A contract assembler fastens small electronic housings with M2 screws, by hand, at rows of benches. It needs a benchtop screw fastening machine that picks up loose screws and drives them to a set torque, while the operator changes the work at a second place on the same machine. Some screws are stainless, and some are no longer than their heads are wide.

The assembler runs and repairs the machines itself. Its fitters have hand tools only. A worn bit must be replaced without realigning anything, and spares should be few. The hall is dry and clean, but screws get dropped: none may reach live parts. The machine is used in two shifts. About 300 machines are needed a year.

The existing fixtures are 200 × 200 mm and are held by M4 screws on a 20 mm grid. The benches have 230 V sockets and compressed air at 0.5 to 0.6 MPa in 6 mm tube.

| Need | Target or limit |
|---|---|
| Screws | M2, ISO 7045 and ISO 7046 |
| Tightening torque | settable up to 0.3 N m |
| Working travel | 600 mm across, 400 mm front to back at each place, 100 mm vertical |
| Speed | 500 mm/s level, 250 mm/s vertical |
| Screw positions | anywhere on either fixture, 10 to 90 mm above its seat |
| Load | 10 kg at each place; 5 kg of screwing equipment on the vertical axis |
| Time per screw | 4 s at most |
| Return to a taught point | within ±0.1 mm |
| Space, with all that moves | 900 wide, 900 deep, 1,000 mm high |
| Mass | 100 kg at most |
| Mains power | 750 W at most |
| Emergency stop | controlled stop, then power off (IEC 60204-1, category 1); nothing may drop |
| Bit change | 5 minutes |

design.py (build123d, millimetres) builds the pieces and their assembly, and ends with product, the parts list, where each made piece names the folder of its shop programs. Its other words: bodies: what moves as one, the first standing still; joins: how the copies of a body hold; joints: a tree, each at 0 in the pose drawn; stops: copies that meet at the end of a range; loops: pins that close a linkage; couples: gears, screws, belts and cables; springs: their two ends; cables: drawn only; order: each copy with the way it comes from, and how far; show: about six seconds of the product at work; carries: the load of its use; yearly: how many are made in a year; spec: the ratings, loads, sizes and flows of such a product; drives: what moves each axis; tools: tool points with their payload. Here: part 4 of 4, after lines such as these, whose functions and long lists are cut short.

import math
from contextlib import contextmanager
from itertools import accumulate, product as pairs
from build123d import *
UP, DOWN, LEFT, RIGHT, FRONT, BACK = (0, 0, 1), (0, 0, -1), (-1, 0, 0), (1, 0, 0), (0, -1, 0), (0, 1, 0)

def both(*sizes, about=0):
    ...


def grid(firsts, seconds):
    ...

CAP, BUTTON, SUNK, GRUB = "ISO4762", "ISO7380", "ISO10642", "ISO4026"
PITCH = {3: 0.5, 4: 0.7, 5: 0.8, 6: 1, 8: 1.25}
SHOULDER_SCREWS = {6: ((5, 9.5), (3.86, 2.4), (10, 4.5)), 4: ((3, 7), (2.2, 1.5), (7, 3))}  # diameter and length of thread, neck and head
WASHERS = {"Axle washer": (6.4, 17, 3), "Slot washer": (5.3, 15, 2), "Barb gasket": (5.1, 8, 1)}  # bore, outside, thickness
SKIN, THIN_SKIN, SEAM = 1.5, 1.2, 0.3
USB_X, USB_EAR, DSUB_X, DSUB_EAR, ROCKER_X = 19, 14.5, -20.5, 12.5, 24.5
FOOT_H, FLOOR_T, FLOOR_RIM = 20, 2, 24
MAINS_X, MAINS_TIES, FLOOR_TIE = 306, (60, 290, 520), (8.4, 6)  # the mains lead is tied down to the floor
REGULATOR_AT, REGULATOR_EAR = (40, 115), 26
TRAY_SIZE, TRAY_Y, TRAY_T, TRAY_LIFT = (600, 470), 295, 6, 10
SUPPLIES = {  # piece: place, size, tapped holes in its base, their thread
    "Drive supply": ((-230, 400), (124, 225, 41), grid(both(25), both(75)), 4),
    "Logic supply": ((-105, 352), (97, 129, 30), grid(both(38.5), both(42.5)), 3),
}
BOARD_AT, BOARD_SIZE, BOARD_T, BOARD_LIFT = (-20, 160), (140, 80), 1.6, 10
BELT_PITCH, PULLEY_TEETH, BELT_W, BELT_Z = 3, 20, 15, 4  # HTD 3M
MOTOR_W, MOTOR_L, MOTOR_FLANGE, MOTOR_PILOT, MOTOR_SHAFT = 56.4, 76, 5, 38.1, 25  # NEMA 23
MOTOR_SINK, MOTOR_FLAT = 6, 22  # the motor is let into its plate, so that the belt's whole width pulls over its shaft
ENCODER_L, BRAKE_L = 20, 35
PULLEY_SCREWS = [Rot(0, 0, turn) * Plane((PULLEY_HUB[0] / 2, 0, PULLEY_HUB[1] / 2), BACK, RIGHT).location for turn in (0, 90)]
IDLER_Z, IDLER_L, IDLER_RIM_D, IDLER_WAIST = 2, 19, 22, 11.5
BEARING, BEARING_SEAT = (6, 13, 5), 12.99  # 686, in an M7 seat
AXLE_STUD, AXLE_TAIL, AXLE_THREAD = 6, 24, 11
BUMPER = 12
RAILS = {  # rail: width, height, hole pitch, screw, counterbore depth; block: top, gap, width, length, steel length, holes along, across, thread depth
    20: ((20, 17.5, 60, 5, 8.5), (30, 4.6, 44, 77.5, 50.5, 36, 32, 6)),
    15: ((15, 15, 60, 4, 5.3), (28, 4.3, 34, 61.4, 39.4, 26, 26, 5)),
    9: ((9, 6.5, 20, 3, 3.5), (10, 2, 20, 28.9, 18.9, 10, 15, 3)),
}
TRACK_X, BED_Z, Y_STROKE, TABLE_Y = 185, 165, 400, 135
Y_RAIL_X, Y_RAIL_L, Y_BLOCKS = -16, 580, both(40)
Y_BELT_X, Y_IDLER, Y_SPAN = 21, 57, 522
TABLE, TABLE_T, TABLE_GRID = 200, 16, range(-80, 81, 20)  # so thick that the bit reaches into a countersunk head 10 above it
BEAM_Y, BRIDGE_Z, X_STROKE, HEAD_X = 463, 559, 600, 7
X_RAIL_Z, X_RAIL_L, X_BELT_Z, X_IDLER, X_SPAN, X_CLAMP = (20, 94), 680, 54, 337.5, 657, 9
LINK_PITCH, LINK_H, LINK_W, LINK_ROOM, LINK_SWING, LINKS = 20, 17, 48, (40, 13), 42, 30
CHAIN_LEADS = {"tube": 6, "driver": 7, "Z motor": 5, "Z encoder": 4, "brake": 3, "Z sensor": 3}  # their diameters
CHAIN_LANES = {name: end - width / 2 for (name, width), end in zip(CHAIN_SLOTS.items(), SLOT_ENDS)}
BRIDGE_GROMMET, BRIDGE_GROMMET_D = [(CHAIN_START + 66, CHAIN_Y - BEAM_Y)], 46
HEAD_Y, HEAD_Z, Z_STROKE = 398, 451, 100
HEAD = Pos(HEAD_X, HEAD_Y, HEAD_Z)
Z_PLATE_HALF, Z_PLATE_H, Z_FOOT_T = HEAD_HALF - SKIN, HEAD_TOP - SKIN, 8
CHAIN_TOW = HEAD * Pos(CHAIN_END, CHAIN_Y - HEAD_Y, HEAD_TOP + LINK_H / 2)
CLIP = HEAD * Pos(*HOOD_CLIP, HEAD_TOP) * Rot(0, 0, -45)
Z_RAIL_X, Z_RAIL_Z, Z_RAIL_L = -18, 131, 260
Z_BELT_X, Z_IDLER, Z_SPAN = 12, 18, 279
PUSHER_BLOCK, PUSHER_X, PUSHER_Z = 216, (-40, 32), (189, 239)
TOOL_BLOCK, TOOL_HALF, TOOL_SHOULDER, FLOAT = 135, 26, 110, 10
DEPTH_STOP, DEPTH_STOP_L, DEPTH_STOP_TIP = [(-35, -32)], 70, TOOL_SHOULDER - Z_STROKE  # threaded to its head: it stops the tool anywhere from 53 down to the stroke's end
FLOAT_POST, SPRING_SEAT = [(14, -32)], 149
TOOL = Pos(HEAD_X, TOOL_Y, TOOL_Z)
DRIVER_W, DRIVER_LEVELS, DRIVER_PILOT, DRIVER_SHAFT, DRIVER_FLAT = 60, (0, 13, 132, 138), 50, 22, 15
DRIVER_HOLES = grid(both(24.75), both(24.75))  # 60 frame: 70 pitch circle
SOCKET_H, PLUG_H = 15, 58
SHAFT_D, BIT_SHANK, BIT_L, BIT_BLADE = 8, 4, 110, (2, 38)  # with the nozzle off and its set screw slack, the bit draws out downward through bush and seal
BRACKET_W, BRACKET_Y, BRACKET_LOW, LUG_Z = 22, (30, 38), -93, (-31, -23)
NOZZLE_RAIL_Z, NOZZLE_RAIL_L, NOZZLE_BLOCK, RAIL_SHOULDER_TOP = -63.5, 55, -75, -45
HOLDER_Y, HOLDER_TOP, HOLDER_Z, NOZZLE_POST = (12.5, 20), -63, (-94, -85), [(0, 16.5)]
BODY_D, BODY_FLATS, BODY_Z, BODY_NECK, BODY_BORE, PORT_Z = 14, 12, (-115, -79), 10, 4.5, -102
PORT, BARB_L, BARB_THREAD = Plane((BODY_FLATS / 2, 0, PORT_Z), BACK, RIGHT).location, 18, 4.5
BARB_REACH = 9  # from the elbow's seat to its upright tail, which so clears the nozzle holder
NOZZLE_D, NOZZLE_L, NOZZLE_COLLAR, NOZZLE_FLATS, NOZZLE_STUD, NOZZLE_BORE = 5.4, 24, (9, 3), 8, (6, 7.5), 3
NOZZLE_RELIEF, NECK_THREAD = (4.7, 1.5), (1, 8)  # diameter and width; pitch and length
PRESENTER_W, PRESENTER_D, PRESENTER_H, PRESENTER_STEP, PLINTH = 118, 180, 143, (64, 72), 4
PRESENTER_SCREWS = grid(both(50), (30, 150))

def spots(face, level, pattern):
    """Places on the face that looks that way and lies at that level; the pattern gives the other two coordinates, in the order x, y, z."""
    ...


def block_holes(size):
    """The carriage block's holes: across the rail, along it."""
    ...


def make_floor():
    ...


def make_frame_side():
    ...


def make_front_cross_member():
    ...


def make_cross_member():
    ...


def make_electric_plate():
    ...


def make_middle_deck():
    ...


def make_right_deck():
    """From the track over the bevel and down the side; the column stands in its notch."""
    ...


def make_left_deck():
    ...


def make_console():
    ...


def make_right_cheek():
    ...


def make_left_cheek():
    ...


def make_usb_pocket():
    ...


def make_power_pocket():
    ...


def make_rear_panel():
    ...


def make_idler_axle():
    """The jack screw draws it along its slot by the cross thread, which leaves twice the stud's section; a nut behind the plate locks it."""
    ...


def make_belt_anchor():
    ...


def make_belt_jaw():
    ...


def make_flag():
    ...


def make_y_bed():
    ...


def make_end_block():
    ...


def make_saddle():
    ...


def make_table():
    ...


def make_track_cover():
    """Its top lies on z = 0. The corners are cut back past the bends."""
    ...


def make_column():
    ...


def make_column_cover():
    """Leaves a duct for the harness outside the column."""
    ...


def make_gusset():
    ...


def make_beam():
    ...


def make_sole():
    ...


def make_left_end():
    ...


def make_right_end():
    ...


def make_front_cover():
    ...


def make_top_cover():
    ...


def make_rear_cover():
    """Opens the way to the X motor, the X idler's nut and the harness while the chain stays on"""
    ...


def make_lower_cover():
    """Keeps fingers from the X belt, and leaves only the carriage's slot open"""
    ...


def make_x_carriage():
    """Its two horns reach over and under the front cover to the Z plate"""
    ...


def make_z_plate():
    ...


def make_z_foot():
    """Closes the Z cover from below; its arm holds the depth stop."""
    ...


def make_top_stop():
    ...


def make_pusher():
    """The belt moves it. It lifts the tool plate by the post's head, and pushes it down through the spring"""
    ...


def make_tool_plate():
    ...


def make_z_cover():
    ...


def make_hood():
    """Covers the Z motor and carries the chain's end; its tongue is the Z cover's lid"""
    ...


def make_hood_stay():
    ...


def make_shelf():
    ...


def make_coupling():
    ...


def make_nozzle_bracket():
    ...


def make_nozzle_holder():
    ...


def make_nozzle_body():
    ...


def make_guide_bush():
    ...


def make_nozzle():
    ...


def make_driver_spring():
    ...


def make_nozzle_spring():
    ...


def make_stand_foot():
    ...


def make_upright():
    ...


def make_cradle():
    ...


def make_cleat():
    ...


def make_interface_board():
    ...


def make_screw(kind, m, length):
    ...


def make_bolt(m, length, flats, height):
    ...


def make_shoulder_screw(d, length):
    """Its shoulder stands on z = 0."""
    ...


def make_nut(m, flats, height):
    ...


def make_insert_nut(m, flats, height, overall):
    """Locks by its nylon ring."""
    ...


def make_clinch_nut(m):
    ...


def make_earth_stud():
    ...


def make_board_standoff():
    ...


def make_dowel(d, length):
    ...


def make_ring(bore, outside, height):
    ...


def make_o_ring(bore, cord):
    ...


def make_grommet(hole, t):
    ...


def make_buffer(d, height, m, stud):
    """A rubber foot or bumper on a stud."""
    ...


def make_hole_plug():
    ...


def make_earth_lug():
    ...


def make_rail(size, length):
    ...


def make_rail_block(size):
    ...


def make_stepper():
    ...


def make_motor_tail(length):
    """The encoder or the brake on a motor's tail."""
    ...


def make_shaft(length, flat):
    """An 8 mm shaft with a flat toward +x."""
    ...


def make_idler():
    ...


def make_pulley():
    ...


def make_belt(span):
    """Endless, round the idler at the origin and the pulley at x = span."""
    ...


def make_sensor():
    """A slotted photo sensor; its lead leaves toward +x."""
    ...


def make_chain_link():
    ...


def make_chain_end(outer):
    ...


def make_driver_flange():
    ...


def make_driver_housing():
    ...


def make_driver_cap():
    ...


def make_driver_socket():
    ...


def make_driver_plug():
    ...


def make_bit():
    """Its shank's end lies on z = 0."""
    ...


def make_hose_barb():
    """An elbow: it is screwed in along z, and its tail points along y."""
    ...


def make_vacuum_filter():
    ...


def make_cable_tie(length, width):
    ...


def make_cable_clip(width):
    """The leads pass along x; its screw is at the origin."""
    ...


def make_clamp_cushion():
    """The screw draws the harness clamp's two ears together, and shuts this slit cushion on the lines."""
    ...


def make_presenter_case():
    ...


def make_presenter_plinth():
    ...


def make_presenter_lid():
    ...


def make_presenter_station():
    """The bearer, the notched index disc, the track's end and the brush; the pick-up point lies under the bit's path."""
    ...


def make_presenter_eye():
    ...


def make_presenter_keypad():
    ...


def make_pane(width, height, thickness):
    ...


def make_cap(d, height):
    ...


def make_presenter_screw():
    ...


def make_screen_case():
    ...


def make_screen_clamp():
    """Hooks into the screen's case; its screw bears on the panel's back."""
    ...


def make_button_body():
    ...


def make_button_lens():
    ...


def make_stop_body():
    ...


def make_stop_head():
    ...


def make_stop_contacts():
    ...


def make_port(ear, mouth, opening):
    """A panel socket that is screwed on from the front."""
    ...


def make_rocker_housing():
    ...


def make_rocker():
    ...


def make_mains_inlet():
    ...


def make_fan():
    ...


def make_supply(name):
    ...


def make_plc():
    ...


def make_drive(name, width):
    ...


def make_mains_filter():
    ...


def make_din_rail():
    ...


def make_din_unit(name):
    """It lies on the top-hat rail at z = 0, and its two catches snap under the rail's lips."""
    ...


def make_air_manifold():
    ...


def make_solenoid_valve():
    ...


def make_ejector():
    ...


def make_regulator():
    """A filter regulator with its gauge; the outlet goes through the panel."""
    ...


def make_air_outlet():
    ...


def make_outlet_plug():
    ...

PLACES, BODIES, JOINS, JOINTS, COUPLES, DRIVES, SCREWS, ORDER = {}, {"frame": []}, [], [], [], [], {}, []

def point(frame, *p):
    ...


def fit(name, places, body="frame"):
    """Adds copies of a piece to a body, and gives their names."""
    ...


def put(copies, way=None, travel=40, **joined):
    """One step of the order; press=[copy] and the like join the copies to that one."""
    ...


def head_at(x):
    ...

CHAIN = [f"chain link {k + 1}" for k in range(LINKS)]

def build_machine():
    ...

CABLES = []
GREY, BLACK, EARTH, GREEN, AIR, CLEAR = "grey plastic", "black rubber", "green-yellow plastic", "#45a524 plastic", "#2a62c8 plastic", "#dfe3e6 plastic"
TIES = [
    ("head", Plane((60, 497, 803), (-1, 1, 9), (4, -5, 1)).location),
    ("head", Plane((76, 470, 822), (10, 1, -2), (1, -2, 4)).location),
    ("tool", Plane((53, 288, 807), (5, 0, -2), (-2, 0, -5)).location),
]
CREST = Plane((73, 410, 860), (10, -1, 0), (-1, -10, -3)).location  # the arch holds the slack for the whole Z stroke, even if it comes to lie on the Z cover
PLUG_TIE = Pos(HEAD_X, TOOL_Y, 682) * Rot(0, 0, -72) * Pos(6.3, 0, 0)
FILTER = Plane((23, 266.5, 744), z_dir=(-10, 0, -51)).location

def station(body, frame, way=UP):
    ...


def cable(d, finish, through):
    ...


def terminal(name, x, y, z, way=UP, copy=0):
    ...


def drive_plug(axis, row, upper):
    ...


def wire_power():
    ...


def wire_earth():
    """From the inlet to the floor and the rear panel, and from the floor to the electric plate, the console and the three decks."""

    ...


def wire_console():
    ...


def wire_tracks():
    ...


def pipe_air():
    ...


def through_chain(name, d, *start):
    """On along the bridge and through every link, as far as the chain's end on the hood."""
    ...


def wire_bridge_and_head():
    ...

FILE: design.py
def wire_tool():
    """The driver's cable and the vacuum tube arch over from the hood, tied side by side."""

    def arch(name, in_clip, in_tie):
        hood = station("head", CHAIN_TOW * Pos(37, CHAIN_LANES[name], 0), RIGHT) + station("head", CLIP * Pos(0, in_clip, LINK_H / 2), RIGHT)
        first, second, third = ([s for z in both(2) for s in station(body, tie * Pos(in_tie, 0, z))] for body, tie in TIES)
        return hood + first + second + station("head", CREST * Pos(in_tie, 0, 0)) + third

    plug = PLACES["Driver plug"][0] * Pos(0, 0, PLUG_H)
    cable_d, tube_d = CHAIN_LEADS["driver"], CHAIN_LEADS["tube"]
    cable(cable_d, GREEN, through_chain("driver", cable_d, drive_plug("spindle", BACK, True)[0]) + arch("driver", 20.3, -3) + station("tool", plug, DOWN))
    x, y, z = terminal("Ejector", 0, 15, 40)[0]
    cable(tube_d, CLEAR, through_chain("tube", tube_d, (x, y, z), (x, y, 108), (14, 405, 108)) + arch("tube", 13.4, 3.5) + station("tool", FILTER))
    barb = PLACES["Hose barb"][0] * Pos(0, BARB_L, BARB_REACH)  # the tube goes on over the barb's tail
    loop = station("tool", PLUG_TIE * Pos(9, 0, 0), DOWN) + [["tool", [42, 270, 615], [0.45, 0.05, -0.9]], ["tool", [48, 281, 479], [0, 0, -1]]]
    cable(tube_d, CLEAR, station("tool", FILTER * Pos(0, 0, 54)) + loop + station("nozzle", barb, FRONT))
    put(fit("Vacuum filter", FILTER, "tool"), FRONT)
    for body, tie in TIES:
        ORDER.append({"put": fit("Cable tie", tie, body), "in_place": "tied"})
    ORDER.append({"put": fit("Plug tie", PLUG_TIE, "tool"), "in_place": "tied"})
    JOINS.append(["Plug tie-1", "Driver plug-1", "tie"])


build_machine()
for wiring in (wire_power, wire_earth, wire_console, wire_tracks, pipe_air, wire_bridge_and_head, wire_tool):
    wiring()


# ======== List of pieces

ALUMINIUM, SHEET, WHITE = "aluminium 6061-T6", "steel DC01", "#ebebe6 paint"
# All cut edges of the coated sheets are deburred and broken 0.2 to 0.3 by brushing, before they are bent.
MADE = [  # material, finish, pieces
    (SHEET, WHITE, "Floor, Middle deck, Left deck, Right deck, Console, Left cheek, Right cheek, USB pocket, Power pocket, Rear panel"),
    (SHEET, WHITE, "Track cover, Column cover, Front cover, Top cover, Rear cover, Lower cover, Z cover, Hood"),
    ("galvanised steel DX51D", "zinc steel", "Flag"),
    ("aluminium 5052-H32", "aluminium", "Electric plate"),
    (ALUMINIUM, WHITE, "Column, Sole, Left end, Right end"),
    (ALUMINIUM, "aluminium", "Frame side, Front cross member, Cross member, Y bed, End block, Saddle, Gusset, Beam, X carriage, Belt anchor, Belt jaw"),
    (ALUMINIUM, "aluminium", "Z plate, Z foot, Top stop, Pusher, Tool plate, Hood stay, Shelf, Nozzle bracket, Nozzle holder, Cradle, Cleat"),
    (ALUMINIUM, "black anodised", "Table, Stand foot, Upright"),
    ("steel C45", "blackened steel", "Idler axle"),
    ("stainless steel 303", "stainless steel", "Coupling, Nozzle body, Nozzle"),
    ("brass C360", "brass", "Guide bush"),
    ("spring steel", "steel", "Driver spring, Nozzle spring"),
    ("FR4", "green plastic", "Interface board"),
]


def threads(places, m, depth, pitch=None, male=False):
    return [{"male": male, "d": m, "pitch": pitch or PITCH[m], "from": point(p), "to": point(p, 0, 0, -depth)} for p in places]


def stud(m, length, pitch=None):
    return threads([Pos()], m, length, pitch, male=True)


def shoulder_thread(d):
    (m, thread_l), (neck, neck_l), head = SHOULDER_SCREWS[d]
    return threads([Pos(0, 0, -neck_l)], m, thread_l - neck_l, male=True)


def block_threads(size):
    return threads(spots(UP, RAILS[size][1][0], [p[::-1] for p in block_holes(size)]), RAILS[size][0][3], RAILS[size][1][7])


PLASTIC, STEEL, GROUND, BRASS, RUBBER = ("PA6", "black plastic"), ("steel", "steel"), ("bearing steel", "ground steel"), ("brass", "brass"), ("rubber", "black rubber")
CASE, DARK_STEEL, GREY_CASE, BLUE = ("aluminium", "aluminium"), ("steel", "black paint"), ("PC-ABS V0", "light grey plastic"), ("PC", "#1d3fae plastic")
RED, LENSES = "#d81e35 plastic", {"Yellow": "#f0b414 plastic", "Red": "#f2452b plastic", "Green": "#19b878 plastic"}
BOUGHT = {  # as sold: its pieces, each with material and finish, grams, and threads
    "closed-loop NEMA stepper motor 23, 56 x 76, D shaft 8 x 25 for 170 N of side load, 1.9 N m, 48 V 3 A 60 W, with 1000 line encoder": {
        "Motor": (DARK_STEEL, 1030), "Motor shaft": (STEEL, 20), "Motor encoder": (PLASTIC, 60)},
    "closed-loop NEMA stepper motor 23, 56 x 76, D shaft 8 x 25 for 170 N of side load, 1.9 N m, 48 V 3 A 60 W, with 1000 line encoder and 24 V 4 W spring brake of 2 N m": {
        "Z motor": (DARK_STEEL, 1030), "Z motor shaft": (STEEL, 20), "Z motor brake": (STEEL, 380), "Z motor encoder": (PLASTIC, 60)},
    "sleeved servo screwdriver motor, 60 square, D shaft 8 x 22, nose tapped M4, 48 V 200 W, 0.6 N m, with encoder": {
        "Driver housing": (("aluminium", "#00b4f0 paint"), 1050), "Driver shaft": (STEEL, 20), "Driver cap": (("aluminium", "black paint"), 50),
        "Driver flange": (("aluminium", "black paint"), 120, threads(spots(DOWN, 0, DRIVER_HOLES), 4, 11.5)), "Driver socket": (("brass", "nickel"), 18)},
    "circular cable plug 16 mm, 10 pole, keyed, with boot": {"Driver plug": (PLASTIC, 20)},
    "screwdriver bit PH0, 4 mm shank with flat, 110 long, hardened": {"Bit": (("tool steel", "blackened steel"), 6)},
    "profile rail and carriage 20, standard, 580 long, 17.8 kN": {"Y rail": (GROUND, 1280), "Y block": (GROUND, 300, block_threads(20))},
    "profile rail and carriage 15, standard, 680 long, 11.4 kN": {"X rail": (GROUND, 990), "X block": (GROUND, 180, block_threads(15))},
    "profile rail and carriage 15, standard, 260 long, 11.4 kN": {"Z rail": (GROUND, 380), "Z block": (GROUND, 180, block_threads(15))},
    "profile rail and carriage miniature 9, standard, 55 long, 1.86 kN": {"Nozzle rail": (GROUND, 21), "Nozzle block": (GROUND, 16, block_threads(9))},
    "timing pulley HTD 3M, 20 teeth, 15 mm belt, bore 8": {"Pulley": (CASE, 12, threads(PULLEY_SCREWS, 4, 3.5))},
    "toothed idler HTD 3M, 20 teeth, 15 mm belt, two seats 13 x 5": {"Idler": (CASE, 7)},
    **{
        f"timing belt round-tooth 3 mm, 15 wide, endless, {2 * span + 60} long, {2 * span // BELT_PITCH + PULLEY_TEETH} teeth": {name: (RUBBER, round(span / 14))}
        for name, span in (("X belt", X_SPAN), ("Y belt", Y_SPAN), ("Z belt", Z_SPAN))
    },
    "spacer sleeve 6 x 8 x 9, steel": {"Bearing spacer": (STEEL, 1.5)},
    "thick washer DIN 7349 M6, 17 x 3, zinc steel": {"Axle washer": (("steel", "zinc steel"), 4.6)},
    "thick washer DIN 7349 M5, 15 x 2, blackened": {"Slot washer": (("steel", "blackened steel"), 2.4)},
    "shoulder screw 6 x 90, M5, ISO 7379, 12.9": {"Driver post": (STEEL, 24, shoulder_thread(6))},
    "shoulder screw 4 x 40, M3, 12.9": {"Nozzle post": (STEEL, 5, shoulder_thread(4))},
    "polyurethane bumper with stud 12 x 12, M4 x 10, 90 Shore A": {"Bumper": (("TPU", "black rubber"), 3, stud(4, 10))},
    "rubber foot with stud 40 x 20, M8 x 23, 70 kg": {"Foot": (RUBBER, 50, stud(8, 23))},
    "drag chain 13 x 40, pitch 20, radius 28, with five dividers": {"Chain link": (PLASTIC, 6)},
    "end bracket with pins for drag chain 13 x 40": {"Fixed chain end": (PLASTIC, 6)},
    "end bracket with holes for drag chain 13 x 40": {"Moving chain end": (PLASTIC, 6)},
    "slotted photo sensor 24 V 15 mA, NPN, 5 mm slot": {"Home sensor": (PLASTIC, 5)},
    "automatic screw presenter for M2, rotary index, 24 V 12 W": {
        "Presenter case": (("steel", "#e4e4e6 paint"), 2400, threads(spots(DOWN, PLINTH, PRESENTER_SCREWS), 4, 8)),
        "Presenter plinth": (DARK_STEEL, 400), "Presenter lamp": (("PC", "#f0e6a0 plastic"), 0.01),
        "Presenter station": (("steel", "stainless steel"), 90), "Presenter lid": (("PC", "#cfd2d4 plastic"), 45), "Presenter eye": (BLUE, 1),
        "Presenter keypad": (BLUE, 1), "Presenter display": (("PC", "#2b3034 plastic"), 1), "Presenter key": (("PC", "white plastic"), 0.1), "Presenter screw": (STEEL, 1)},
    "touch screen 7 inch, 800 x 480, 24 V 8 W": {"Screen case": (("PC-ABS V0", "#25272b plastic"), 510), "Screen glass": (("glass", "#b4c4f4 paint"), 45)},
    "panel mounting clip with screw": {"Screen clamp": (STEEL, 4)},
    **{
        f"panel push button 22 mm, momentary, lit {colour.lower()}, 24 V": {colour + " button": (("stainless steel", "chrome"), 30, stud(22, 16, 1)), colour + " lens": (("PC", finish), 1)}
        for colour, finish in LENSES.items()
    },
    "emergency stop 22 mm, 40 mm mushroom, turn to release": {"Stop collar": (("zinc", "chrome"), 30, stud(22, 13, 1)), "Stop mushroom": (("PA6", RED), 15)},
    "clip-on contact block for the emergency stop, 2 NC, 24 V 3 A": {"Stop contacts": (PLASTIC, 25)},
    "panel nut M22 x 1": {"Panel nut": (("brass", "nickel"), 4, threads([Pos(0, 0, 3)], 22, 3, 1))},
    "USB A panel socket with lead": {"USB socket": (("PBT", "#1c2f5c plastic"), 10, threads(spots(UP, -SKIN, grid(both(USB_EAR), [0])), 3, 6))},
    "D-sub 9 panel socket with lead": {"Debug socket": (BLUE, 10, threads(spots(UP, -SKIN, grid(both(DSUB_EAR), [0])), 3, 6))},
    "lit rocker switch 21 x 15, two pole, 250 V 6 A": {"Rocker housing": (PLASTIC, 6), "Rocker": (("PC", "#ee3a1c plastic"), 1)},
    "IEC inlet C14 with fuse 5 A, flanged, 250 V": {"Mains inlet": (PLASTIC, 20)},
    "ring terminal M4, 1.5 mm2": {"Earth lug": (("copper", "tin"), 1)},
    "fan 80 x 25, 24 V 2.4 W": {"Fan": (PLASTIC, 80)},
    "mains filter 250 V 6 A": {"Mains filter": (STEEL, 130)},
    "enclosed power supply 230 V to 48 V 10 A, 480 W, with terminal cover": {"Drive supply": (CASE, 1150, threads(spots(DOWN, 0, SUPPLIES["Drive supply"][2]), 4, 5))},
    "enclosed power supply 230 V to 24 V 4.5 A, 100 W, with terminal cover": {"Logic supply": (CASE, 340, threads(spots(DOWN, 0, SUPPLIES["Logic supply"][2]), 3, 5))},
    "PLC 24 V 8 W, 24 inputs on two commons, 24 PNP outputs, four pulse axes, RS-485": {"PLC": (GREY_CASE, 450)},
    "closed-loop stepper drive 48 V 5.6 A": {"Stepper drive": (("aluminium", "black paint"), 280)},
    "servo amplifier 48 V 15 A peak, with torque control": {"Servo amplifier": (("aluminium", "black paint"), 400)},
    "safety relay 24 V 2 W, two channels, monitored reset, feedback loop, instant and 0.3 s delayed contacts": {"Safety relay": (("PA6", "yellow plastic"), 160)},
    "contactor 20 A DC with mirror contact, coil 24 V 3 W": {"Contactor": (GREY_CASE, 230)},
    "inrush current limiter 48 V 20 A, precharge resistor with bypass": {"Inrush limiter": (GREY_CASE, 110)},
    "double-deck terminal blocks 2.5 mm2, 24 A, bridged row of six": {"Terminal row": (GREY_CASE, 70)},
    "hexagon standoff M4 x 10, 7 across flats, brass": {"Plate standoff": (BRASS, 2.5, threads([Pos(0, 0, TRAY_LIFT)], 4, TRAY_LIFT))},
    "brass board pillar M3 x 10 with 6 mm stud": {"Board standoff": (BRASS, 2.2, stud(3, 6) + threads([Pos(0, 0, BOARD_LIFT)], 3, 6))},
    "air filter regulator with gauge, 1 to 8 bar": {"Regulator": (CASE, 230, threads(spots(DOWN, 0, grid(both(REGULATOR_EAR), [0])), 4, 8))},
    "push-in cross manifold for 6 mm tube": {"Air manifold": (PLASTIC, 25)},
    "solenoid valve 3/2, 24 V 3 W, for 6 mm tube": {"Solenoid valve": (CASE, 120)},
    "vacuum ejector with silencer and 24 V vacuum switch": {"Ejector": (PLASTIC, 80)},
    "bulkhead push-in fitting M10 x 1 for 6 mm tube": {"Air outlet": (BRASS, 16, stud(10, 14, 1))},
    "push-in blanking plug 6 mm, long": {"Outlet plug": (PLASTIC, 3)},
    "hose elbow M5, barb 4 mm": {"Hose barb": (BRASS, 8, stud(5, BARB_THREAD))},
    "sealing washer for M5 fittings, 5.1 x 8 x 1, nylon": {"Barb gasket": (PLASTIC, 0.04)},
    "in-line vacuum filter for 6 mm tube": {"Vacuum filter": (("PC", "#e8e8e4 plastic"), 10)},
    "rubber grommet for a 10 mm hole, 10 x 6, 1.5 mm panel": {"Deck grommet": (RUBBER, 0.5)},
    "rubber grommet for a 26 mm hole, 26 x 22, 1.5 mm panel": {"Hood grommet": (RUBBER, 1.2)},
    "rubber grommet for a 46 mm hole, 46 x 42, 1.2 mm panel": {"Bridge grommet": (RUBBER, 1.8)},
    "top-hat rail 35 x 7.5, IEC 60715, 220 long": {"Top-hat rail": (("steel", "zinc steel"), 60)},
    "hole plug for a 14 mm hole, spring prongs": {"Hole plug": (("spring steel", "nickel"), 2)},
    "cable clip 16 x 8, nylon, screw fixing": {"Cable clip": (PLASTIC, 1.2)},
    "cable clamp 40 x 8, steel, screw fixing, with slit EPDM cushion, pierced to suit the lines": {"Harness clamp": (DARK_STEEL, 16), "Clamp cushion": (RUBBER, 2.4)},
    "cable tie 3.6 x 80, nylon, 180 N": {"Floor tie": (PLASTIC, 0.3)},
    "cable tie 3.6 x 100, nylon, 180 N": {"Cable tie": (PLASTIC, 0.3)},
    "cable tie 3.6 x 120, nylon, 180 N": {"Plug tie": (PLASTIC, 0.4)},
}
STANDARD = {
    "Bearing inner ring": "BEARING 686", "Bearing outer ring": "BEARING 686", "Clinch nut M3": "CLINCH M3", "Clinch nut M4": "CLINCH M4", "Bit seal": "ORING 4x1.5",
    "Axle nut": "ISO7040 M6", "Fan nut": "ISO10511 M4", "Lock nut": "ISO4032 M5", "Earth nut": "ISO4032 M4", "Brass nut": "ISO4035 M10x1",
    "Hexagon bolt": f"ISO4017 M5x{DEPTH_STOP_L}", "Earth stud": "STUD M4x10", "Dowel 4x14": "ISO2338 4x14", "Dowel 6x20": "ISO2338 6x20",
}


def list_pieces():
    pieces = {name: {"folder": name.lower().replace(" ", "_"), "material": material, "finish": finish} for material, finish, names in MADE for name in names.split(", ")}
    for sold_as, parts in BOUGHT.items():
        for name, ((material, finish), grams, *tapped_holes) in parts.items():
            pieces[name] = {"bought": sold_as, "material": material, "finish": finish, "grams": grams, "threads": sum(tapped_holes, [])}
    pieces.update({name: {"bought": size} for name, size in STANDARD.items()}, **SCREWS)
    for name in ("X belt", "Y belt", "Z belt"):
        pieces[name]["flexible"] = True
    pieces["Brass nut"]["finish"] = "brass"
    pieces["Hexagon bolt"]["finish"] = "blackened steel"
    pieces["Nozzle"]["threads"] = threads([Pos(0, 0, NOZZLE_STUD[1])], *NOZZLE_STUD, male=True)
    pieces["Nozzle body"]["threads"] = threads(spots(DOWN, BODY_Z[0], [(0, 0)]), *NOZZLE_STUD) + threads([Pos(0, 0, BODY_Z[1])], BODY_NECK, *NECK_THREAD[::-1], male=True)
    pieces["Z foot"]["threads"] = threads(spots(UP, 0, DEPTH_STOP), 5, Z_FOOT_T)
    return pieces


# ======== The machine at work: it picks a screw and drives it, on the left table and then on the right

PICK_X, PICK_Z, DRIVE_Z, BIT_FEED, STRIDE = -HEAD_X, 38.5, 96, 6.5, 20


def traverse(start, end, **tables):
    """Runs X at its working speed, the tables with it, while the chain rolls over link by link."""
    count = math.ceil(abs(end - start) / STRIDE)
    for k in range(1, count + 1):
        move = {axis: a + (b - a) * k / count for axis, (a, b) in {"X": (start, end), **tables}.items()}
        yield {"move": {**move, **head_at(move["X"])}, "seconds": 0.06, "steady": True}


def work_cycle():
    pick = [{"move": {"Z": PICK_Z}, "seconds": 0.3}, {"move": {"Z": 0}, "seconds": 0.3}]

    def drive(turns):
        return [{"move": {"Z": DRIVE_Z - BIT_FEED}, "seconds": 0.45}, {"move": {"Z": DRIVE_Z, "nozzle float": BIT_FEED, "spindle": 360 * turns}, "seconds": 0.5}, {"move": {"Z": 0, "nozzle float": 0}, "seconds": 0.45}]

    left, right = both(TRACK_X - 20, about=PICK_X)
    return [
        *traverse(0, PICK_X), *pick, *traverse(PICK_X, left, Y1=(0, 206)), *drive(4),
        *traverse(left, PICK_X, Y1=(206, 0)), *pick, *traverse(PICK_X, right, Y2=(0, 206)), *drive(8), *traverse(right, 0, Y2=(206, 0)),
    ]


def placed(name, piece):
    return [place * piece for place in PLACES[name]]


if __name__ == "__main__":
    assembly = Compound(children=[
        *placed("Floor", make_floor()),  # Floor
        *placed("Clinch nut M4", make_clinch_nut(4)),  # Clinch nut M4
        *placed("Frame side", make_frame_side()),  # Frame side
        *placed("Foot", make_buffer(40, FOOT_H, 8, 23)),  # Foot
        *placed("Earth lug", make_earth_lug()),  # Earth lug
        *placed("Plate standoff", make_nut(4, 7, TRAY_LIFT)),  # Plate standoff
        *placed("Electric plate", make_electric_plate()),  # Electric plate
        *placed("Drive supply", make_supply("Drive supply")),  # Drive supply
        *placed("Logic supply", make_supply("Logic supply")),  # Logic supply
        *placed("PLC", make_plc()),  # PLC
        *placed("Stepper drive", make_drive("Stepper drive", 34)),  # Stepper drive
        *placed("Servo amplifier", make_drive("Servo amplifier", 40)),  # Servo amplifier
        *placed("Mains filter", make_mains_filter()),  # Mains filter
        *placed("Air manifold", make_air_manifold()),  # Air manifold
        *placed("Solenoid valve", make_solenoid_valve()),  # Solenoid valve
        *placed("Ejector", make_ejector()),  # Ejector
        *placed("Top-hat rail", make_din_rail()),  # Top-hat rail
        *placed("Safety relay", make_din_unit("Safety relay")),  # Safety relay
        *placed("Contactor", make_din_unit("Contactor")),  # Contactor
        *placed("Inrush limiter", make_din_unit("Inrush limiter")),  # Inrush limiter
        *placed("Terminal row", make_din_unit("Terminal row")),  # Terminal row
        *placed("Board standoff", make_board_standoff()),  # Board standoff
        *placed("Interface board", make_interface_board()),  # Interface board
        *placed("Front cross member", make_front_cross_member()),  # Front cross member
        *placed("Cross member", make_cross_member()),  # Cross member
        *placed("Y bed", make_y_bed()),  # Y bed
        *placed("Y rail", make_rail(20, Y_RAIL_L)),  # Y rail
        *placed("Y block", make_rail_block(20)),  # Y block
        *placed("Home sensor", make_sensor()),  # Home sensor
        *placed("Motor", make_stepper()),  # Motor
        *placed("Motor shaft", make_shaft(MOTOR_SHAFT, MOTOR_FLAT)),  # Motor shaft
        *placed("Motor encoder", make_motor_tail(ENCODER_L)),  # Motor encoder
        *placed("Pulley", make_pulley()),  # Pulley
        *placed("Idler", make_idler()),  # Idler
        *placed("Bearing outer ring", make_ring(8.3, *BEARING[1:])),  # Bearing outer ring
        *placed("Bearing inner ring", make_ring(BEARING[0], 8.2, BEARING[2])),  # Bearing inner ring
        *placed("Bearing spacer", make_ring(6.1, 8, IDLER_L - 2 * BEARING[2])),  # Bearing spacer
        *placed("Idler axle", make_idler_axle()),  # Idler axle
        *placed("Y belt", make_belt(Y_SPAN)),  # Y belt
        *placed("Axle washer", make_ring(*WASHERS["Axle washer"])),  # Axle washer
        *placed("Axle nut", make_insert_nut(AXLE_STUD, 10, 5.2, 7)),  # Axle nut
        *placed("Belt jaw", make_belt_jaw()),  # Belt jaw
        *placed("Belt anchor", make_belt_anchor()),  # Belt anchor
        *placed("Flag", make_flag()),  # Flag
        *placed("End block", make_end_block()),  # End block
        *placed("Bumper", make_buffer(BUMPER, BUMPER, 4, 10)),  # Bumper
        *placed("Dowel 6x20", make_dowel(6, 20)),  # Dowel 6x20
        *placed("Column", make_column()),  # Column
        *placed("Middle deck", make_middle_deck()),  # Middle deck
        *placed("Deck grommet", make_grommet(10, SKIN)),  # Deck grommet
        *placed("Left deck", make_left_deck()),  # Left deck
        *placed("Hole plug", make_hole_plug()),  # Hole plug
        *placed("Air outlet", make_air_outlet()),  # Air outlet
        *placed("Outlet plug", make_outlet_plug()),  # Outlet plug
        *placed("Brass nut", make_nut(10, 16, 5)),  # Brass nut
        *placed("Right deck", make_right_deck()),  # Right deck
        *placed("Saddle", make_saddle()),  # Saddle
        *placed("Dowel 4x14", make_dowel(4, 14)),  # Dowel 4x14
        *placed("Track cover", make_track_cover()),  # Track cover
        *placed("Table", make_table()),  # Table
        *placed("Stand foot", make_stand_foot()),  # Stand foot
        *placed("Upright", make_upright()),  # Upright
        *placed("Cradle", make_cradle()),  # Cradle
        *placed("Presenter case", make_presenter_case()),  # Presenter case
        *placed("Presenter plinth", make_presenter_plinth()),  # Presenter plinth
        *placed("Presenter station", make_presenter_station()),  # Presenter station
        *placed("Presenter lid", make_presenter_lid()),  # Presenter lid
        *placed("Presenter eye", make_presenter_eye()),  # Presenter eye
        *placed("Presenter keypad", make_presenter_keypad()),  # Presenter keypad
        *placed("Presenter display", make_pane(30, 15, 0.8)),  # Presenter display
        *placed("Presenter key", make_cap(6, 1.5)),  # Presenter key
        *placed("Presenter lamp", make_cap(3, 1)),  # Presenter lamp
        *placed("Presenter screw", make_presenter_screw()),  # Presenter screw
        *placed("Cleat", make_cleat()),  # Cleat
        *placed("Slot washer", make_ring(*WASHERS["Slot washer"])),  # Slot washer
        *placed("Sole", make_sole()),  # Sole
        *placed("Harness clamp", make_cable_clip(LINK_ROOM[0])),  # Harness clamp
        *placed("Clamp cushion", make_clamp_cushion()),  # Clamp cushion
        *placed("Gusset", make_gusset()),  # Gusset
        *placed("Column cover", make_column_cover()),  # Column cover
        *placed("Beam", make_beam()),  # Beam
        *placed("Lower cover", make_lower_cover()),  # Lower cover
        *placed("X rail", make_rail(15, X_RAIL_L)),  # X rail
        *placed("X belt", make_belt(X_SPAN)),  # X belt
        *placed("X block", make_rail_block(15)),  # X block
        *placed("X carriage", make_x_carriage()),  # X carriage
        *placed("Left end", make_left_end()),  # Left end
        *placed("Right end", make_right_end()),  # Right end
        *placed("Front cover", make_front_cover()),  # Front cover
        *placed("Top cover", make_top_cover()),  # Top cover
        *placed("Clinch nut M3", make_clinch_nut(3)),  # Clinch nut M3
        *placed("Bridge grommet", make_grommet(BRIDGE_GROMMET_D, THIN_SKIN)),  # Bridge grommet
        *placed("Rear cover", make_rear_cover()),  # Rear cover
        *placed("Z plate", make_z_plate()),  # Z plate
        *placed("Z rail", make_rail(15, Z_RAIL_L)),  # Z rail
        *placed("Z block", make_rail_block(15)),  # Z block
        *placed("Z foot", make_z_foot()),  # Z foot
        *placed("Lock nut", make_nut(5, 8, 4.7)),  # Lock nut
        *placed("Z motor", make_stepper()),  # Z motor
        *placed("Z motor shaft", make_shaft(MOTOR_SHAFT, MOTOR_FLAT)),  # Z motor shaft
        *placed("Z motor brake", make_motor_tail(BRAKE_L)),  # Z motor brake
        *placed("Z motor encoder", make_motor_tail(ENCODER_L)),  # Z motor encoder
        *placed("Z belt", make_belt(Z_SPAN)),  # Z belt
        *placed("Tool plate", make_tool_plate()),  # Tool plate
        *placed("Pusher", make_pusher()),  # Pusher
        *placed("Driver spring", make_driver_spring()),  # Driver spring
        *placed("Driver post", make_shoulder_screw(6, PUSHER_Z[1] - SPRING_SEAT)),  # Driver post
        *placed("Top stop", make_top_stop()),  # Top stop
        *placed("Hood stay", make_hood_stay()),  # Hood stay
        *placed("Nozzle bracket", make_nozzle_bracket()),  # Nozzle bracket
        *placed("Nozzle rail", make_rail(9, NOZZLE_RAIL_L)),  # Nozzle rail
        *placed("Nozzle block", make_rail_block(9)),  # Nozzle block
        *placed("Nozzle holder", make_nozzle_holder()),  # Nozzle holder
        *placed("Nozzle spring", make_nozzle_spring()),  # Nozzle spring
        *placed("Nozzle post", make_shoulder_screw(4, LUG_Z[1] - HOLDER_TOP)),  # Nozzle post
        *placed("Nozzle body", make_nozzle_body()),  # Nozzle body
        *placed("Bit seal", make_o_ring(BIT_SHANK, 1.5)),  # Bit seal
        *placed("Guide bush", make_guide_bush()),  # Guide bush
        *placed("Nozzle", make_nozzle()),  # Nozzle
        *placed("Barb gasket", make_ring(*WASHERS["Barb gasket"])),  # Barb gasket
        *placed("Hose barb", make_hose_barb()),  # Hose barb
        *placed("Shelf", make_shelf()),  # Shelf
        *placed("Driver housing", make_driver_housing()),  # Driver housing
        *placed("Driver shaft", make_shaft(DRIVER_SHAFT, DRIVER_FLAT)),  # Driver shaft
        *placed("Driver socket", make_driver_socket()),  # Driver socket
        *placed("Driver flange", make_driver_flange()),  # Driver flange
        *placed("Driver cap", make_driver_cap()),  # Driver cap
        *placed("Coupling", make_coupling()),  # Coupling
        *placed("Bit", make_bit()),  # Bit
        *placed("Driver plug", make_driver_plug()),  # Driver plug
        *placed("Z cover", make_z_cover()),  # Z cover
        *placed("Hood", make_hood()),  # Hood
        *placed("Hood grommet", make_grommet(26, SKIN)),  # Hood grommet
        *placed("Cable clip", make_cable_clip(16)),  # Cable clip
        *placed("Fixed chain end", make_chain_end(outer=False)),  # Fixed chain end
        *placed("Moving chain end", make_chain_end(outer=True)),  # Moving chain end
        *placed("Chain link", make_chain_link()),  # Chain link
        *placed("Console", make_console()),  # Console
        *placed("Left cheek", make_left_cheek()),  # Left cheek
        *placed("Right cheek", make_right_cheek()),  # Right cheek
        *placed("USB pocket", make_usb_pocket()),  # USB pocket
        *placed("Power pocket", make_power_pocket()),  # Power pocket
        *placed("Earth stud", make_earth_stud()),  # Earth stud
        *placed("Earth nut", make_nut(4, 7, 3.2)),  # Earth nut
        *placed("USB socket", make_port(USB_EAR, (15.2, 7.2), (12.5, 5.1))),  # USB socket
        *placed("Debug socket", make_port(DSUB_EAR, (17.2, 8.7), (15, 6.5))),  # Debug socket
        *placed("Rocker housing", make_rocker_housing()),  # Rocker housing
        *placed("Rocker", make_rocker()),  # Rocker
        *placed("Screen case", make_screen_case()),  # Screen case
        *placed("Screen glass", make_pane(155, 87, 1.3)),  # Screen glass
        *placed("Screen clamp", make_screen_clamp()),  # Screen clamp
        *placed("Yellow button", make_button_body()),  # Yellow button
        *placed("Yellow lens", make_button_lens()),  # Yellow lens
        *placed("Red button", make_button_body()),  # Red button
        *placed("Red lens", make_button_lens()),  # Red lens
        *placed("Green button", make_button_body()),  # Green button
        *placed("Green lens", make_button_lens()),  # Green lens
        *placed("Stop collar", make_stop_body()),  # Stop collar
        *placed("Stop mushroom", make_stop_head()),  # Stop mushroom
        *placed("Panel nut", make_nut(22, 25, 3)),  # Panel nut
        *placed("Stop contacts", make_stop_contacts()),  # Stop contacts
        *placed("Rear panel", make_rear_panel()),  # Rear panel
        *placed("Mains inlet", make_mains_inlet()),  # Mains inlet
        *placed("Fan", make_fan()),  # Fan
        *placed("Fan nut", make_insert_nut(4, 7, 3.2, 5)),  # Fan nut
        *placed("Regulator", make_regulator()),  # Regulator
        *placed("Vacuum filter", make_vacuum_filter()),  # Vacuum filter
        *placed("Cable tie", make_cable_tie(13, 7)),  # Cable tie
        *placed("Plug tie", make_cable_tie(24.2, 11.6)),  # Plug tie
        *placed("Floor tie", make_cable_tie(*FLOOR_TIE)),  # Floor tie
        *placed("Button screw M3x6", make_screw(BUTTON, 3, 6)),  # Button screw M3x6
        *placed("Button screw M3x10", make_screw(BUTTON, 3, 10)),  # Button screw M3x10
        *placed("Button screw M3x14", make_screw(BUTTON, 3, 14)),  # Button screw M3x14
        *placed("Button screw M4x6", make_screw(BUTTON, 4, 6)),  # Button screw M4x6
        *placed("Button screw M4x8", make_screw(BUTTON, 4, 8)),  # Button screw M4x8
        *placed("Button screw M4x10", make_screw(BUTTON, 4, 10)),  # Button screw M4x10
        *placed("Button screw M4x35", make_screw(BUTTON, 4, 35)),  # Button screw M4x35
        *placed("Button screw M5x12", make_screw(BUTTON, 5, 12)),  # Button screw M5x12
        *placed("Cap screw M3x8", make_screw(CAP, 3, 8)),  # Cap screw M3x8
        *placed("Cap screw M3x25", make_screw(CAP, 3, 25)),  # Cap screw M3x25
        *placed("Cap screw M4x10", make_screw(CAP, 4, 10)),  # Cap screw M4x10
        *placed("Cap screw M4x12", make_screw(CAP, 4, 12)),  # Cap screw M4x12
        *placed("Cap screw M4x14", make_screw(CAP, 4, 14)),  # Cap screw M4x14
        *placed("Cap screw M4x16", make_screw(CAP, 4, 16)),  # Cap screw M4x16
        *placed("Cap screw M4x20", make_screw(CAP, 4, 20)),  # Cap screw M4x20
        *placed("Cap screw M4x25", make_screw(CAP, 4, 25)),  # Cap screw M4x25
        *placed("Cap screw M4x30", make_screw(CAP, 4, 30)),  # Cap screw M4x30
        *placed("Cap screw M4x45", make_screw(CAP, 4, 45)),  # Cap screw M4x45
        *placed("Cap screw M5x12", make_screw(CAP, 5, 12)),  # Cap screw M5x12
        *placed("Cap screw M5x16", make_screw(CAP, 5, 16)),  # Cap screw M5x16
        *placed("Cap screw M5x20", make_screw(CAP, 5, 20)),  # Cap screw M5x20
        *placed("Cap screw M5x25", make_screw(CAP, 5, 25)),  # Cap screw M5x25
        *placed("Cap screw M5x35", make_screw(CAP, 5, 35)),  # Cap screw M5x35
        *placed("Hexagon bolt", make_bolt(5, DEPTH_STOP_L, 8, 3.5)),  # Hexagon bolt
        *placed("Cap screw M6x20", make_screw(CAP, 6, 20)),  # Cap screw M6x20
        *placed("Cap screw M6x25", make_screw(CAP, 6, 25)),  # Cap screw M6x25
        *placed("Cap screw M6x30", make_screw(CAP, 6, 30)),  # Cap screw M6x30
        *placed("Cap screw M8x30", make_screw(CAP, 8, 30)),  # Cap screw M8x30

        *placed("Countersunk screw M3x8", make_screw(SUNK, 3, 8)),  # Countersunk screw M3x8
        *placed("Countersunk screw M5x25", make_screw(SUNK, 5, 25)),  # Countersunk screw M5x25
        *placed("Set screw M3x4", make_screw(GRUB, 3, 4)),  # Set screw M3x4
        *placed("Set screw M4x4", make_screw(GRUB, 4, 4)),  # Set screw M4x4
        *placed("Set screw M4x5", make_screw(GRUB, 4, 5)),  # Set screw M4x5
        *placed("Set screw M4x12", make_screw(GRUB, 4, 12)),  # Set screw M4x12
    ])

product = {
    "name": "Four-axis screw fastening machine SC-6441-C",
    "yearly": 300,
    "pieces": list_pieces(),
    "bodies": BODIES,
    "joins": JOINS,
    "joints": JOINTS,
    "couples": COUPLES,
    "drives": DRIVES,
    "loops": [{"between": [CHAIN[-1], "head"], "at": point(CHAIN_TOW), "axis": list(BACK)}],
    "stops": [
        {"joint": "Z", "at": Z_STROKE, "between": ["Tool plate-1", "Hexagon bolt-1"]},
        {"joint": "driver float", "at": 0, "between": ["Driver post-1", "Pusher-1"]},
        {"joint": "driver float", "at": FLOAT, "between": ["Tool plate-1", "Pusher-1"]},
        {"joint": "nozzle float", "at": 0, "between": ["Nozzle post-1", "Nozzle bracket-1"]},
        {"joint": "nozzle float", "at": FLOAT, "between": ["Nozzle post-1", "Shelf-1"]},
    ],
    "springs": [
        {"copy": "Driver spring-1", "from": ["tool", point(HEAD, *FLOAT_POST[0], SPRING_SEAT)], "to": ["pusher", point(HEAD, *FLOAT_POST[0], PUSHER_Z[0])]},
        {"copy": "Nozzle spring-1", "from": ["nozzle", point(TOOL, *NOZZLE_POST[0], HOLDER_TOP)], "to": ["tool", point(TOOL, *NOZZLE_POST[0], LUG_Z[0])]},
    ],
    "tools": [
        {"on": "Shelf-1", "at": point(TOOL, 0, 0, -DRIVER_SHAFT - BIT_L), "payload_kg": 5},
        *[{"on": f"Table-{k + 1}", "at": point(place, 0, 0, TABLE_T), "payload_kg": 10} for k, place in enumerate(PLACES["Table"])],
    ],
    # Supply rails
    #   230 V 5 A: fused inlet > two-pole rocker > filter > both supplies. Floor, rear panel, electric plate, console and the three decks each have an earth lug.
    #   48 V 10 A: drive supply > two contactors in series > inrush limiter > terminal row on 1.5 mm2 > four stepper drives (3 A a phase) and the servo amplifier (15 A peak) on 0.75 mm2.
    #   24 V 4.5 A: logic supply > interface board (3 A resettable fuse) > PLC, screen, safety relay, fan, valve, sensors and presenter; through the safety relay > brake and contactor coils.
    # Loads and inputs; every cable holds all the cores of its unit
    #   X, Y1, Y2, Z motors: each from its stepper drive by a 5 mm cable, and its encoder back by a 4 mm cable; the PLC sends the pulses.
    #   Driver and its encoder: from the servo amplifier by the green 7 mm cable. The PLC sets torque and speed over RS-485; the driver takes no pulses.
    #   Z brake and vacuum valve: low-side switches on the interface board, worked by the PLC; 3 mm cables.
    #   Four home sensors and the presenter's ready signal: through the interface board to the PLC. Vacuum switch and five buttons: straight to the PLC.
    #   Emergency stop: two channels to the safety relay. At once it cuts the brake's supply and tells the PLC, which halts the axes; 0.3 s later, with the brake shut, it drops both contactors.
    #   Reset: the relay pulls in again only on the yellow button's second contact, and only if both contactors' mirror contacts show them open; 3 mm cables.
    #   PLC inputs, 18 of 24: four homes, screw ready, stop state, vacuum, five buttons, five drive alarms, torque reached.
    #   Their commons: +24 V for the homes and screw ready, which sink; 0 V for the stop state, which sources.
    #   PLC outputs, 18 of 24: four pulses, four directions, drives' enable, driver's run and reverse, valve, brake, five lamps. All of them source 24 V.
    #   Fan: from the interface board, always on.
    "cables": CABLES,
    "order": ORDER,
    "show": work_cycle(),
    "carries": [{"on": [table], "newtons": 100} for table in ("Table-1", "Table-2")],
    "spec": {
        "grams": 87300,
        "volts": 230,
        "watts": 600,
        # The nozzle sucks at 0.7 bar below the room's air, through a ring 0.5 wide round the bit
        "flows": [{"of": "air", "bar": 0.7, "in": point(TOOL, 0, 0, BODY_Z[0] - NOZZLE_L + 1), "out": point(PLACES["Hose barb"][0], 0, BARB_L - 1, BARB_REACH), "bore": 0.4}],
    },
}
